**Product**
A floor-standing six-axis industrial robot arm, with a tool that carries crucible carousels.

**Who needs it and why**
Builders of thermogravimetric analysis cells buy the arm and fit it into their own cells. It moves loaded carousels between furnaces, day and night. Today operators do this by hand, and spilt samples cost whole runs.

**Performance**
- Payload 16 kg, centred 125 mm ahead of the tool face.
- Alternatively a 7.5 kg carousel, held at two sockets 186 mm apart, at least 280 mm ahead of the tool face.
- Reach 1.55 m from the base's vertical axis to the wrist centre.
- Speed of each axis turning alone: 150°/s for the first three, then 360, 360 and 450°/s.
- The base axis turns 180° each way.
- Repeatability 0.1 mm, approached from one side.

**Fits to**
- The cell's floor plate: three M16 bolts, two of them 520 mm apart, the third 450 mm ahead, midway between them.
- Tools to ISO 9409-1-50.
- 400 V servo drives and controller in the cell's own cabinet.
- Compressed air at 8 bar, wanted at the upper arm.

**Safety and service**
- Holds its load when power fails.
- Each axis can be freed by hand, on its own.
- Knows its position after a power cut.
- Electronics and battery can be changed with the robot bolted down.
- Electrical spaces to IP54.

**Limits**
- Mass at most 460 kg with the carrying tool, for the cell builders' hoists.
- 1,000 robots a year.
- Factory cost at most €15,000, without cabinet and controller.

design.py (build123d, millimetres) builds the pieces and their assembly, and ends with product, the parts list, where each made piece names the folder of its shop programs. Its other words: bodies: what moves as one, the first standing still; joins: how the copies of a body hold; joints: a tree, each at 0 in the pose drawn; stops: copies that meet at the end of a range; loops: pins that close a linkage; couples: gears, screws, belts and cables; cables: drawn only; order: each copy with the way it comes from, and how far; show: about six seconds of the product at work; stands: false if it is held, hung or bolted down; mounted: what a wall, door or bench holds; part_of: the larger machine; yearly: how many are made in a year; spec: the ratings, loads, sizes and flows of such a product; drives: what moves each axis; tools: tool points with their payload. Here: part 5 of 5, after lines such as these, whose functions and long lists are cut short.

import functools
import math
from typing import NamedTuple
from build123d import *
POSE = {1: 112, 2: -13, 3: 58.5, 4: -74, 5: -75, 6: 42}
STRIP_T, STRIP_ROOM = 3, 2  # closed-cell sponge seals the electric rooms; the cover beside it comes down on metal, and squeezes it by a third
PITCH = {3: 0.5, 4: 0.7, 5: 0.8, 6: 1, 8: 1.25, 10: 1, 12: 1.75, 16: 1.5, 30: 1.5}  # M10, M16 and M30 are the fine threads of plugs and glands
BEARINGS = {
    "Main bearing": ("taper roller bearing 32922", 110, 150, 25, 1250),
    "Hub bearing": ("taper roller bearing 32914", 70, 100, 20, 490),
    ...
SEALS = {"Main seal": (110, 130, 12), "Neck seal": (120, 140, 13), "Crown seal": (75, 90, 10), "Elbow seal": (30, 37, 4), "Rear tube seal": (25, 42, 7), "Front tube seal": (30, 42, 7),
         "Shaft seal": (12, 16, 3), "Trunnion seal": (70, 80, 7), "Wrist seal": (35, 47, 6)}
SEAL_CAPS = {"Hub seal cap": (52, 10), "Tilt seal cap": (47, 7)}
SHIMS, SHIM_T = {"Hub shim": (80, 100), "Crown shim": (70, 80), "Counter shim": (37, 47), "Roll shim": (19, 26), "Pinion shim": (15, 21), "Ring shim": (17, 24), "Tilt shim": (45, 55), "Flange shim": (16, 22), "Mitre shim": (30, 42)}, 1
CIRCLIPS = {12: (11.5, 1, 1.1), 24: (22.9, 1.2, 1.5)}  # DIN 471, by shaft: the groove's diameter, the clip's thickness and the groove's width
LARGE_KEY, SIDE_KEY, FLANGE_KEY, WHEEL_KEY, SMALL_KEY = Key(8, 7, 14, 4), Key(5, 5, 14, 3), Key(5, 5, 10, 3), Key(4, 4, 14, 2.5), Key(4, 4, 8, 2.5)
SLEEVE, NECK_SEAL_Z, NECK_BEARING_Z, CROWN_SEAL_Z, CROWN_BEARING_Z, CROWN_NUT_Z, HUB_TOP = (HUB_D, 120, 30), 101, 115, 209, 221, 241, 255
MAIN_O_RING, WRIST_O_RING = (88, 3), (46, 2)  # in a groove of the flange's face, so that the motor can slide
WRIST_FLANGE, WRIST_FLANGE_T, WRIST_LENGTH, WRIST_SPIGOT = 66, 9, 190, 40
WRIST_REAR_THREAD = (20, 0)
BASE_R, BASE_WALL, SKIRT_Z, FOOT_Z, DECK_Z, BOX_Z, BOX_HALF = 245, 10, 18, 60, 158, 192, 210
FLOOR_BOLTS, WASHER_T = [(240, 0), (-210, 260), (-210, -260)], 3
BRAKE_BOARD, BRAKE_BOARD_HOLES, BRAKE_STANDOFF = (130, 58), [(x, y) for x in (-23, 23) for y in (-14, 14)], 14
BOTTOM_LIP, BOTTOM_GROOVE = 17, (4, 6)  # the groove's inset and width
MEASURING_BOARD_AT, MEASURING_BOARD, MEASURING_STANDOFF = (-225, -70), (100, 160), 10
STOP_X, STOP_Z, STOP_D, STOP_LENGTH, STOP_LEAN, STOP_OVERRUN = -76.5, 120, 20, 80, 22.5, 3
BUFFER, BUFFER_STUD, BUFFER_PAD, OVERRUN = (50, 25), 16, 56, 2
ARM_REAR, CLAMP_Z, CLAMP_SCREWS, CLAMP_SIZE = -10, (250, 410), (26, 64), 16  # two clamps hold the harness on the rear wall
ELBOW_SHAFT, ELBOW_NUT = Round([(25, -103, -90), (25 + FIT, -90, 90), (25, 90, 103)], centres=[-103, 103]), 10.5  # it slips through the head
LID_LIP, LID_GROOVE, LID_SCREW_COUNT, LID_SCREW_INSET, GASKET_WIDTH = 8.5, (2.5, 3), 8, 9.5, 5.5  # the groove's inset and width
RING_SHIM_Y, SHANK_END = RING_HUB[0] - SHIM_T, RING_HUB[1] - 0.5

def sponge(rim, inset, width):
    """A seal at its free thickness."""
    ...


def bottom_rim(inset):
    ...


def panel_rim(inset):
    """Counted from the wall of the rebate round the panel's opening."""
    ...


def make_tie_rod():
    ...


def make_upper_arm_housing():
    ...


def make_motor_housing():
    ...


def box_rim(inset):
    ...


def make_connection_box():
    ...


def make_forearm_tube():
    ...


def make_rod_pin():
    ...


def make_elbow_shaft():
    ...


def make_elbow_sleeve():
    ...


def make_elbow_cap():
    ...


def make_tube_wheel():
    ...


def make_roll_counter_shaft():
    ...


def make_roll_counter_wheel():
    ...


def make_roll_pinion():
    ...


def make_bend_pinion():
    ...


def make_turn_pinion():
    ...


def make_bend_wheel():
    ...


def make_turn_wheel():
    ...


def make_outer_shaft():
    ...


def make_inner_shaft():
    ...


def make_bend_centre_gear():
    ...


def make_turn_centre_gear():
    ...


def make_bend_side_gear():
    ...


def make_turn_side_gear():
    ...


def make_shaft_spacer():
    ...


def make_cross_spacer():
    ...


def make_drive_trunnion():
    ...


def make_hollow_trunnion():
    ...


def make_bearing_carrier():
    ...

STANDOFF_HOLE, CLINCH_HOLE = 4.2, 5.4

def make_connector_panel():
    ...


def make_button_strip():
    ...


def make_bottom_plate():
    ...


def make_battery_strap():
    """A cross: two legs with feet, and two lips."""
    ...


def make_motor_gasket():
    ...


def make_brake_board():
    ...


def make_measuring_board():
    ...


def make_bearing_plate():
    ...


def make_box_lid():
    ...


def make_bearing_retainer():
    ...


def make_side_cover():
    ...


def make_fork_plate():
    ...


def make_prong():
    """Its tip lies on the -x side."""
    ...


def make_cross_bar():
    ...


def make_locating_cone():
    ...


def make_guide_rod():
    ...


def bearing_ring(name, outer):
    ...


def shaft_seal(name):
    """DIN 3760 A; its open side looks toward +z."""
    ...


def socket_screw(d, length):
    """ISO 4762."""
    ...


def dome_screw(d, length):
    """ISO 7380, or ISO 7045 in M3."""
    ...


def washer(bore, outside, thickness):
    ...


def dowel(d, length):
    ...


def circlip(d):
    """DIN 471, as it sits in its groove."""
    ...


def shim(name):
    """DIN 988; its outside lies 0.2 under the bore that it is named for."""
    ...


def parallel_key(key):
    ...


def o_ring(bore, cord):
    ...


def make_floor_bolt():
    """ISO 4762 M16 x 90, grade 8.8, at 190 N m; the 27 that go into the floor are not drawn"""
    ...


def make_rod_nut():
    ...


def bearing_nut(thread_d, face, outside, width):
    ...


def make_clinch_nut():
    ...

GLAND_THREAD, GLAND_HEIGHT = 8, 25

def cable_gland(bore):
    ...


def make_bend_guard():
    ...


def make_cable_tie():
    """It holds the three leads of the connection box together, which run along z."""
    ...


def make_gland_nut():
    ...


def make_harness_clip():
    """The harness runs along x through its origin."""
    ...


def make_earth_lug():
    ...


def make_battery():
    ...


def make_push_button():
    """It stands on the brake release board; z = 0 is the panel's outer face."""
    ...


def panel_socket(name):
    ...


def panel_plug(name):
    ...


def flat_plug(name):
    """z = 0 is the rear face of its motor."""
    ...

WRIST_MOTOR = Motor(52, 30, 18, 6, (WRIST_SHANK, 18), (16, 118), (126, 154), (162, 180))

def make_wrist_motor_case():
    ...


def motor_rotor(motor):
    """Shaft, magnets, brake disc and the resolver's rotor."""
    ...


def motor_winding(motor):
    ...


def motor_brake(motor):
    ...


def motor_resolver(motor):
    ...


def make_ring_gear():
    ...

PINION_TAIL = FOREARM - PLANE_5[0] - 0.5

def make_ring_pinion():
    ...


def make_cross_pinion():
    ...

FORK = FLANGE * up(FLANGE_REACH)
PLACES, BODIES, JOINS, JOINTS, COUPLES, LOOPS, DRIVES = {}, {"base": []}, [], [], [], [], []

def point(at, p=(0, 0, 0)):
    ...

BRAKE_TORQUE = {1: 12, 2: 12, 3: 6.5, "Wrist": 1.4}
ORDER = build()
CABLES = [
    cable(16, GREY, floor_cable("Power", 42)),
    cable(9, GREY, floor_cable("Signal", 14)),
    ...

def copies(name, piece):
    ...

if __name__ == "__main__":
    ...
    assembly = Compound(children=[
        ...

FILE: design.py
        *copies("Drive trunnion", make_drive_trunnion()),  # Drive trunnion
        *copies("Hollow trunnion", make_hollow_trunnion()),  # Hollow trunnion
        *copies("Cross pinion", make_cross_pinion()),  # Cross pinion
        *copies("Cross bearing outer ring", bearing_ring("Cross bearing", outer=True)),  # Cross bearing outer ring
        *copies("Cross bearing inner ring", bearing_ring("Cross bearing", outer=False)),  # Cross bearing inner ring
        *copies("Cross spacer", make_cross_spacer()),  # Cross spacer
        *copies("Ring shim", shim("Ring shim")),  # Ring shim
        *copies("Key 5x5x14", parallel_key(SIDE_KEY)),  # Key 5x5x14
        *copies("Ring gear", make_ring_gear()),  # Ring gear
        *copies("Ring pinion", make_ring_pinion()),  # Ring pinion
        *copies("Needle bearing outer ring", bearing_ring("Needle bearing", outer=True)),  # Needle bearing outer ring
        *copies("Needle bearing inner ring", bearing_ring("Needle bearing", outer=False)),  # Needle bearing inner ring
        *copies("Shaft spacer", make_shaft_spacer()),  # Shaft spacer
        *copies("Pinion shim", shim("Pinion shim")),  # Pinion shim
        *copies("Pinion bearing outer ring", bearing_ring("Pinion bearing", outer=True)),  # Pinion bearing outer ring
        *copies("Pinion bearing inner ring", bearing_ring("Pinion bearing", outer=False)),  # Pinion bearing inner ring
        *copies("Bend side gear", make_bend_side_gear()),  # Bend side gear
        *copies("Screw M6x12", socket_screw(6, 12)),  # Screw M6x12
        *copies("Turn side gear", make_turn_side_gear()),  # Turn side gear
        *copies("Small bearing outer ring", bearing_ring("Small bearing", outer=True)),  # Small bearing outer ring
        *copies("Small bearing inner ring", bearing_ring("Small bearing", outer=False)),  # Small bearing inner ring
        *copies("Bearing retainer", make_bearing_retainer()),  # Bearing retainer
        *copies("Screw M4x8", dome_screw(4, 8)),  # Screw M4x8
        *copies("Dowel 6x12", dowel(6, 12)),  # Dowel 6x12
        *copies("Dowel 6x16", dowel(6, 16)),  # Dowel 6x16
        *copies("Bearing carrier", make_bearing_carrier()),  # Bearing carrier
        *copies("Tilt shim", shim("Tilt shim")),  # Tilt shim
        *copies("Tilt bearing outer ring", bearing_ring("Tilt bearing", outer=True)),  # Tilt bearing outer ring
        *copies("Tilt bearing inner ring", bearing_ring("Tilt bearing", outer=False)),  # Tilt bearing inner ring
        *copies("Trunnion seal", shaft_seal("Trunnion seal")),  # Trunnion seal
        *copies("Button screw M5x12", dome_screw(5, 12)),  # Button screw M5x12
        *copies("Ring bearing outer ring", bearing_ring("Ring bearing", outer=True)),  # Ring bearing outer ring
        *copies("Ring bearing inner ring", bearing_ring("Ring bearing", outer=False)),  # Ring bearing inner ring
        *copies("Upper arm housing", make_upper_arm_housing()),  # Upper arm housing
        *copies("Forearm tube", make_forearm_tube()),  # Forearm tube
        *copies("Bearing plate", make_bearing_plate()),  # Bearing plate
        *copies("Motor housing", make_motor_housing()),  # Motor housing
        *copies("Tube wheel", make_tube_wheel()),  # Tube wheel
        *copies("Roll counter shaft", make_roll_counter_shaft()),  # Roll counter shaft
        *copies("Roll counter wheel", make_roll_counter_wheel()),  # Roll counter wheel
        *copies("Outer shaft", make_outer_shaft()),  # Outer shaft
        *copies("Inner shaft", make_inner_shaft()),  # Inner shaft
        *copies("Bend centre gear", make_bend_centre_gear()),  # Bend centre gear
        *copies("Turn centre gear", make_turn_centre_gear()),  # Turn centre gear
        *copies("Bend wheel", make_bend_wheel()),  # Bend wheel
        *copies("Turn wheel", make_turn_wheel()),  # Turn wheel
        *copies("Key 4x4x8", parallel_key(SMALL_KEY)),  # Key 4x4x8
        *copies("Key 4x4x14", parallel_key(WHEEL_KEY)),  # Key 4x4x14
        *copies("Wheel bearing outer ring", bearing_ring("Wheel bearing", outer=True)),  # Wheel bearing outer ring
        *copies("Wheel bearing inner ring", bearing_ring("Wheel bearing", outer=False)),  # Wheel bearing inner ring
        *copies("Roll shim", shim("Roll shim")),  # Roll shim
        *copies("Tube bearing outer ring", bearing_ring("Tube bearing", outer=True)),  # Tube bearing outer ring
        *copies("Tube bearing inner ring", bearing_ring("Tube bearing", outer=False)),  # Tube bearing inner ring
        *copies("Screw M5x20", socket_screw(5, 20)),  # Screw M5x20
        *copies("Shaft bearing outer ring", bearing_ring("Shaft bearing", outer=True)),  # Shaft bearing outer ring
        *copies("Shaft bearing inner ring", bearing_ring("Shaft bearing", outer=False)),  # Shaft bearing inner ring
        *copies("Rear tube seal", shaft_seal("Rear tube seal")),  # Rear tube seal
        *copies("Front tube seal", shaft_seal("Front tube seal")),  # Front tube seal
        *copies("Dowel 6x28", dowel(6, 28)),  # Dowel 6x28
        *copies("Circlip 24", circlip(24)),  # Circlip 24
        *copies("Shaft seal", shaft_seal("Shaft seal")),  # Shaft seal
        *copies("Circlip 12", circlip(12)),  # Circlip 12
        *copies("Stub bearing outer ring", bearing_ring("Stub bearing", outer=True)),  # Stub bearing outer ring
        *copies("Stub bearing inner ring", bearing_ring("Stub bearing", outer=False)),  # Stub bearing inner ring
        *copies("Screw M6x60", socket_screw(6, 60)),  # Screw M6x60
        *copies("Wrist motor case", make_wrist_motor_case()),  # Wrist motor case
        *copies("Wrist motor rotor", motor_rotor(WRIST_MOTOR)),  # Wrist motor rotor
        *copies("Wrist motor winding", motor_winding(WRIST_MOTOR)),  # Wrist motor winding
        *copies("Wrist motor brake", motor_brake(WRIST_MOTOR)),  # Wrist motor brake
        *copies("Wrist motor resolver", motor_resolver(WRIST_MOTOR)),  # Wrist motor resolver
        *copies("Wrist motor seal", shaft_seal("Wrist motor seal")),  # Wrist motor seal
        *copies("Roll pinion", make_roll_pinion()),  # Roll pinion
        *copies("Wrist motor O-ring", o_ring(*WRIST_O_RING)),  # Wrist motor O-ring
        *copies("Bend pinion", make_bend_pinion()),  # Bend pinion
        *copies("Turn pinion", make_turn_pinion()),  # Turn pinion
        *copies("Side cover", make_side_cover()),  # Side cover
        *copies("Elbow shaft", make_elbow_shaft()),  # Elbow shaft
        *copies("Elbow seal", shaft_seal("Elbow seal")),  # Elbow seal
        *copies("Elbow sleeve", make_elbow_sleeve()),  # Elbow sleeve
        *copies("Elbow bearing outer ring", bearing_ring("Elbow bearing", outer=True)),  # Elbow bearing outer ring
        *copies("Elbow bearing inner ring", bearing_ring("Elbow bearing", outer=False)),  # Elbow bearing inner ring
        *copies("Elbow nut", bearing_nut(25, 31, 38, ELBOW_NUT)),  # Elbow nut
        *copies("Elbow cap", make_elbow_cap()),  # Elbow cap
        *copies("Tie rod", make_tie_rod()),  # Tie rod
        *copies("Rod pin", make_rod_pin()),  # Rod pin
        *copies("Rod bearing outer ring", bearing_ring("Rod bearing", outer=True)),  # Rod bearing outer ring
        *copies("Rod bearing inner ring", bearing_ring("Rod bearing", outer=False)),  # Rod bearing inner ring
        *copies("Rod head bearing outer ring", bearing_ring("Rod head bearing", outer=True)),  # Rod head bearing outer ring
        *copies("Rod head bearing inner ring", bearing_ring("Rod head bearing", outer=False)),  # Rod head bearing inner ring
        *copies("Washer M16", washer(17, 30, WASHER_T)),  # Washer M16
        *copies("Rod nut", make_rod_nut()),  # Rod nut
        *copies("Connection box", make_connection_box()),  # Connection box
        *copies("Motor plug", flat_plug("Motor plug")),  # Motor plug
        *copies("Resolver plug", flat_plug("Resolver plug")),  # Resolver plug
        *copies("Motor gasket", make_motor_gasket()),  # Motor gasket
        *copies("Lid seal", sponge(box_rim, *LID_GROOVE)),  # Lid seal
        *copies("Cable gland", cable_gland(10)),  # Cable gland
        *copies("Air coupling", cable_gland(8)),  # Air coupling
        *copies("Cable tie", make_cable_tie()),  # Cable tie
        *copies("Box lid", make_box_lid()),  # Box lid
        *copies("Connector panel", make_connector_panel()),  # Connector panel
        *copies("Brake board", make_brake_board()),  # Brake board
        *copies("Push button", make_push_button()),  # Push button
        *copies("Standoff M3x14", washer(3, STANDOFF_HOLE, BRAKE_STANDOFF)),  # Standoff M3x14
        *copies("Screw M3x6", dome_screw(3, 6)),  # Screw M3x6
        *copies("Button strip", make_button_strip()),  # Button strip
        *copies("Bend guard", make_bend_guard()),  # Bend guard
        *copies("Gland nut", make_gland_nut()),  # Gland nut
        *copies("Power socket", panel_socket("Power")),  # Power socket
        *copies("Power plug", panel_plug("Power")),  # Power plug
        *copies("Signal socket", panel_socket("Signal")),  # Signal socket
        *copies("Signal plug", panel_plug("Signal")),  # Signal plug
        *copies("Customer socket", panel_socket("Customer")),  # Customer socket
        *copies("Customer plug", panel_plug("Customer")),  # Customer plug
        *copies("Earth lug", make_earth_lug()),  # Earth lug
        *copies("Screw M6x10", socket_screw(6, 10)),  # Screw M6x10
        *copies("Harness clip", make_harness_clip()),  # Harness clip
        *copies("Bottom seal", sponge(bottom_rim, BOTTOM_GROOVE[0] + 0.5, 5)),  # Bottom seal
        *copies("Panel seal", sponge(panel_rim, 0.5, 5)),  # Panel seal
        *copies("Bottom plate", make_bottom_plate()),  # Bottom plate
        *copies("Standoff M3x10", washer(3, STANDOFF_HOLE, MEASURING_STANDOFF)),  # Standoff M3x10
        *copies("Clinch nut", make_clinch_nut()),  # Clinch nut
        *copies("Measuring board", make_measuring_board()),  # Measuring board
        *copies("Battery", make_battery()),  # Battery
        *copies("Battery strap", make_battery_strap()),  # Battery strap
        *copies("Screw M8x12", socket_screw(8, 12)),  # Screw M8x12
        *copies("Fork plate", make_fork_plate()),  # Fork plate
        *copies("Prong", make_prong()),  # Prong
        *copies("Locating cone", make_locating_cone()),  # Locating cone
        *copies("Guide rod", make_guide_rod()),  # Guide rod
        *copies("Cross bar", make_cross_bar()),  # Cross bar
        *copies("Floor bolt", make_floor_bolt()),  # Floor bolt
    ])

ORANGE = "#f2650f paint"
GREY_IRON, NODULAR_IRON, CAST_ALUMINIUM = "cast iron", "ductile iron", "aluminium A356"
CASE_STEEL, ALLOY_STEEL, STAINLESS = "case-hardening steel 16MnCr5", "alloy steel 42CrMo4", "stainless steel 304"
MADE = {
    (GREY_IRON, ORANGE): ["Base", "Frame", "Bottom cover", "Domed cover", "Right domed cover"],
    (NODULAR_IRON, ORANGE): ["Lower arm", "Parallel arm", "Tie rod", "Forearm tube", "Tilt housing"],
    (CAST_ALUMINIUM, ORANGE): ["Upper arm housing", "Motor housing", "Connection box", "Side cover", "Wrist housing", "Wrist cover"],
    ("aluminium 6061-T6", ORANGE): ["Bearing plate", "Box lid", "Elbow cap", "Crown cap"],
    ("mild steel S235", ORANGE): ["Connector panel", "Bottom plate", "Zero plate", "Harness bracket"],
    ("mild steel S235", "steel"): ["Neck ring"],
    ("steel DC01", "zinc steel"): ["Battery strap", "Bearing retainer"],
    ("acetal (POM)", "white plastic"): ["Cable tube"],
    (CASE_STEEL, "steel"): ["Output wheel", "Turntable wheel", "Counter shaft", "Counter wheel", "Main pinion", "Roll counter shaft", "Roll counter wheel", "Roll pinion", "Bend pinion", "Turn pinion",
                            "Bend centre gear", "Turn centre gear", "Bend side gear", "Turn side gear"],
    (ALLOY_STEEL, "steel"): ["Tube wheel", "Bend wheel", "Turn wheel", "Outer shaft", "Inner shaft", "Elbow shaft", "Elbow sleeve",
                             "Drive trunnion", "Hollow trunnion", "Bearing carrier", "Shaft spacer", "Cross spacer"],
    (ALLOY_STEEL, "blackened steel"): ["Tool flange", "Rod pin", "Stop pin", "Stop cup"],
    (STAINLESS, "stainless steel"): ["Fork plate", "Prong", "Cross bar", "Locating cone", "Guide rod"],
    ("rubber CR", "#dcc08c rubber"): ["Damper"],
    ("rubber NBR", "#33333c rubber"): ["Button strip"],
    ("foam", "black rubber"): ["Motor gasket"],
    ("FR4", "green"): ["Brake board", "Measuring board"],
}


def thread(d, pitch, start, end, male=False):
    return {"male": male, "d": d, "pitch": pitch, "from": list(start), "to": list(end)}


def bought(name, material="steel", finish=None, grams=None, **more):
    return {"bought": name, "material": material, "finish": finish or material, **({"grams": grams} if grams else {}), **more}


def motor_parts(size, name, grams, **case):
    finishes = {"case": ("aluminium", ORANGE), "rotor": ("steel", "steel"), "winding": ("copper", "copper"), "brake": ("steel", "blackened steel"), "resolver": ("steel", "brass"),
                "seal": ("rubber FKM", "black rubber")}
    return {f"{size} motor {part}": bought(name, *looks, g, **(case if part == "case" else {})) for (part, looks), g in zip(finishes.items(), grams)}


# Socket head screws are of grade 12.9; those in the gear rooms, the motors and the wrist take thread locker, and the joint faces of gear rooms take flange sealant.
# The robot is painted after assembly, so the heads outside are orange; those of the same size inside stay bare
BRIGHT_SCREWS = ("M3x6", "M4x8", "M6x16", "M8x20", "M5x20")
PIECES = {
    **{name: {"folder": name.lower().replace(" ", "_"), "material": material, "finish": finish} for (material, finish), names in MADE.items() for name in names},
    **{name: {"bought": f"{ {'M3x6': 'ISO7045', 'M4x8': 'ISO7380'}.get(name[6:], 'ISO4762')} {name[6:]}", "finish": "zinc steel" if name[6:] in BRIGHT_SCREWS else "blackened steel" if "M12" in name else ORANGE}
       for name in PLACES if name.startswith("Screw")},
    **{name: {"bought": f"ISO7380 {name[13:]}", "finish": "blackened steel"} for name in PLACES if name.startswith("Button screw")},
    **{f"Circlip {d}": bought(f"circlip DIN 471 {d} x {thickness}", "spring steel", "blackened steel", flexible=True) for d, (_, thickness, _) in CIRCLIPS.items()},
    **{name: {"bought": f"ISO2338 {name[6:]}"} for name in PLACES if name.startswith("Dowel")},
    **{name: bought(f"parallel key DIN 6885 A {name[4:]}") for name in PLACES if name.startswith("Key")},
    **{f"{name} {side} ring": bought(f"{kind}, {bore} x {outside} x {width}", grams=round(grams * share))
       for name, (kind, bore, outside, width, grams) in BEARINGS.items() for side, share in (("outer", 0.36), ("inner", 0.64))},
    **{name: bought(f"radial shaft seal {bore} x {outside} x {width} NBR", "rubber NBR", "black rubber") for name, (bore, outside, width) in SEALS.items()},
    **{name: bought(f"shim ring DIN 988 {bore} x {outside} x {SHIM_T}") for name, (bore, outside) in SHIMS.items()},
    **{name: bought(f"sealing cap {d} x {width} NBR", "rubber NBR", "black rubber") for name, (d, width) in SEAL_CAPS.items()},
    **motor_parts("Main", f"AC servo motor 400 V 2.3 kW, 8.5 N m, with FKM shaft seal, resolver and 24 V holding brake of {BRAKE_TORQUE[1]} N m ({BRAKE_TORQUE[3]} on axis 3)", (1900, 1900, 2700, 1200, 180, 9)),
    **motor_parts("Wrist", f"AC servo motor 400 V 0.45 kW, 1.4 N m, with FKM shaft seal, resolver and 24 V holding brake of {BRAKE_TORQUE['Wrist']} N m", (900, 620, 1050, 370, 130, 6),
                  threads=[thread(6, 1, (*WRIST_REAR_THREAD, WRIST_LENGTH), (*WRIST_REAR_THREAD, WRIST_LENGTH - 7.5))]),

    **{f"{size} motor O-ring": {"bought": f"ORING {bore}x{cord}"} for size, (bore, cord) in (("Main", MAIN_O_RING), ("Wrist", WRIST_O_RING))},
    # The shop has no bevel gear generator: the bevel gears come case-hardened and lapped in pairs from a gear maker
    "Ring gear": bought("bevel gear m1.5 z66, hardened and lapped"),
    "Ring pinion": bought("bevel pinion m1.5 z12 with 15 mm shank, hardened and lapped", threads=[thread(6, 1, (0, 0, PINION_TAIL), (0, 0, PINION_TAIL - 11))]),
    "Flange gear": bought("mitre gear m2 z21, hardened and lapped"),
    "Cross pinion": bought("mitre gear m2 z21 with 17 mm shank, hardened and lapped", threads=[thread(6, 1, (0, 0, SHANK_END), (0, 0, SHANK_END - 12))]),
    "Seal sleeve": bought("hardened and ground inner ring IR 110 x 120 x 30"),
    "Buffer": bought("polyurethane buffer 50 x 25 with bonded stud M12", "TPU", "#dcc08c rubber", threads=[thread(12, PITCH[12], (0, 0, 0), (0, 0, -BUFFER_STUD), True)]),
    "Bend guard": bought("spiral bend guard for a cable gland M16", "plastic", "#9a9890 plastic"),
    "Cable tie": bought("cable tie 4.8 x 200", "plastic", ORANGE, flexible=True),
    "Crown nut": bought("self-locking bearing nut KMK 14, M70 x 2", threads=[thread(70, 2, (0, 0, 0), (0, 0, HUB_TOP - CROWN_NUT_Z))]),
    "Grease nipple": bought("grease nipple DIN 71412 A M6", finish="zinc steel", threads=[thread(6, 1, (0, 0, 0), (0, 0, -5.5), True)]),
    "Crown shim": bought(f"precision shim ring 70 x 80 x {SHIM_T}"),
    "Breather plug": bought("breather plug M10 x 1 with splash baffle, filter and sealing ring", "brass", ORANGE, threads=[thread(10, PITCH[10], (0, 0, 0), (0, 0, -8), True)]),
    **{name: bought(f"self-adhesive closed-cell EPDM sponge strip {width} x {STRIP_T}, cut to length and joined", "foam", "black rubber") for name, width in (("Bottom seal", 5), ("Panel seal", 5), ("Lid seal", 3))},
    "Main motor plug": bought("M23 power plug, 3 + PE at 630 V 28 A and 4 at 250 V for the brake, IP67", "aluminium", ORANGE, 110),
    "Main resolver plug": bought("M17 signal plug, 12 poles, 60 V 3.6 A, IP67", "aluminium", ORANGE, 50),
    "Damper sleeve": bought("flanged spacer sleeve 8.4 x 11 x 8", finish="zinc steel"),
    "End washer": bought("washer DIN 440 6.6 x 22 x 2"),
    "Washer M16": {"bought": "ISO7089 M16"},
    "Rod nut": {"bought": "ISO7040 M16"},
    "Elbow nut": bought("bearing nut with nylon insert GUK 25, M25 x 1.5, tightened by a socket from its end", threads=[thread(25, 1.5, (0, 0, 0), (0, 0, ELBOW_NUT))]),
    "Floor bolt": bought("socket head floor bolt M16, grade 8.8", finish="zinc steel", hosted=True, threads=[thread(16, 2, (0, 0, -46), (0, 0, -FOOT_Z - WASHER_T), True)]),
    "Screw plug M16": bought("screw plug DIN 908 M16 x 1.5 with sealing ring", finish=ORANGE, threads=[thread(16, PITCH[16], (0, 0, 0), (0, 0, -12), True)]),
    "Oil plug M10": bought("screw plug DIN 908 M10 x 1 with sealing ring", finish=ORANGE, threads=[thread(10, PITCH[10], (0, 0, 0), (0, 0, -8), True)]),
    "Standoff M3x14": {"bought": "STANDOFF M3x14"},
    "Standoff M3x10": {"bought": "STANDOFF M3x10"},
    "Clinch nut": {"bought": "CLINCH M4"},
    "Cable gland": bought("cable gland M16 x 1.5, for 6 to 10 mm", "brass", ORANGE, threads=[thread(16, PITCH[16], (0, 0, 0), (0, 0, -GLAND_THREAD), True)]),
    "Gland nut": bought("lock nut M16 x 1.5 for cable glands", "brass", threads=[thread(16, PITCH[16], (0, 0, 0), (0, 0, 3))]),
    "Air coupling": bought("bulkhead air coupling M16 x 1.5, for 8 mm hose", "brass", ORANGE, threads=[thread(16, PITCH[16], (0, 0, 0), (0, 0, -GLAND_THREAD), True)]),
    "Harness grommet": bought("split cable grommet for a 44 mm hole, nine cables", "rubber NBR", "black rubber"),
    "Harness clip": bought("rubber-lined P-clip DIN 3016, 38 x 20", finish="zinc steel", grams=40),
    "Cable clamp": bought("split cable clamp for three cables, with two M5 inserts", "plastic", "black plastic", threads=[thread(5, PITCH[5], (0, y, 0), (12, y, 0)) for y in CLAMP_SCREWS]),
    "Earth lug": bought("ring terminal M6 for 2.5 mm2", "copper"),
    "Battery": bought("lithium battery pack 7.2 V 17 Ah with protection and two-pole lead", "plastic", "#2b4fa0 plastic", 220),
    "Push button": bought("PCB push button 30 V 1 A, normally open", "plastic", "white plastic"),
    "Motor plug": bought("latching power plug, 2 x 4 poles at 4.2 pitch, 600 V 9 A", "plastic", "white plastic"),
    "Resolver plug": bought("latching signal plug, 2 x 3 poles at 3.0 pitch, 250 V 5 A", "plastic", "black plastic"),
    **{f"{name} {part}": bought(f"heavy-duty {name.lower()} {part}, {rating}", "aluminium", "#8c939e paint", grams)
       for name, rating, weights in (("Power", "40 poles, 16 A, 500 V", (240, 520)), ("Signal", "24 poles, 10 A, 50 V", (130, 220)), ("Customer", "15 poles, 10 A, 250 V", (70, 130)))
       for part, grams in zip(("socket", "plug"), weights)},
}

SHOW = [(112, -5, 30, -82, -71, 26, 1.0), (-73, -10, 40, 0, -30, 0, 2.0), (-73, 38, -10, 0, -28, 0, 1.2), (-73, 37, -14, 0, -23, 0, 0.5), (-73, -11, 36, 0, -25, 0, 1.0), (*POSE.values(), 2.0)]

product = {
    "name": "Six-axis industrial robot with parallel link and carousel fork",
    "yearly": 1000,
    "pieces": PIECES,
    "bodies": BODIES,
    "joins": JOINS,
    # Each range is that of its axis alone. The controller also keeps the arm off its own base, and this fork off the wrist beyond 105 degrees of axis 5
    "joints": sorted(JOINTS, key=lambda j: (not j["name"].startswith("axis"), j["name"] if j["name"].startswith("axis") else "")),
    "stops": [{"joint": "stop pin", "at": angle, "between": ["Stop pin-1", "Base-1"]} for angle in (0, 2 * STOP_LEAN)],
    "loops": LOOPS,
    "couples": COUPLES,
    "drives": sorted(DRIVES, key=lambda d: d["joint"]),
    "tools": [{"on": "Tool flange-1", "at": point(FORK), "payload_kg": 16}],
    # Supply rails, all from the controller in its own cabinet, whose stop circuit cuts the drives and the 24 V of the brakes:
    #   drives 1 to 3: 400 V, 5 A (12 A peak) at most, power socket > 9 mm cables (4 x 1.5 + 2 x 0.5 mm2) > an M23 plug on each main motor
    #   drives 4 to 6: 400 V, 1.2 A (3 A peak) at most, power socket > 9 mm cable (16 x 0.5 mm2) > gland of the connection box > an 8-pole plug on each wrist motor
    #   brakes 1 to 6: 24 V, 0.7 A on a main motor and 0.3 A on a wrist motor, from the controller's brake contactor: power socket (B9 plus, C9 minus) > its own 5 mm cable
    #     > RELEASE, J3 of the brake board > a diode each > the four motor cables
    #   release buttons: 24 V, from the controller or an outside supply: power socket (B8 plus, C10 minus) > 5 mm cable > J1 of the brake board > each button frees its own brake, and no other
    #   resolvers 1 to 6: 4 V rms at 8 kHz and 33 mA each, from the measuring board's two power amplifiers > 6 mm cables, and one of 7 mm for the wrist motors > an M17 or 6-pole plug each
    #   measuring board: 24 V, 0.15 A and its serial bus from the signal socket; the 7.2 V battery keeps the revolution counters
    #   protective earth: power socket > its own stud in the base, and through the motor cables to each motor's case, which bonds the frame and the upper arm
    #   the customer socket is a spare, and is not wired
    #   air for a tool: 8 bar, coupling on the panel > 8 mm hose > coupling on the connection box
    "cables": CABLES,
    "order": ORDER,
    "stands": False,
    "mounted": ["Base-1"],
    "part_of": "thermogravimetric analysis cell",
    "show": [{"move": {f"axis {k}": angle - POSE[k] for k, angle in zip(POSE, angles)}, "seconds": seconds} for *angles, seconds in SHOW],
    "spec": {
        "grams": 382000,
        "volts": 400,
        "ip": 54,
        "mates": [["Tool flange-1", "PCD 50"]],
        # The wrist is rated for 33 N m: 16 kg at 125 from the flange, or a carousel of 7.5 kg on the fork's cones
        "loads": [{"on": "Tool flange-1", "newtons": 157, "way": [0, 0, -1], "at": point(FORK, (0, 0, 125))},
                  *[{"joint": f"axis {axis}", "newton_metres": torque} for axis, torque in ((1, 550), (4, 33), (5, 33), (6, 16))]],
    },
}
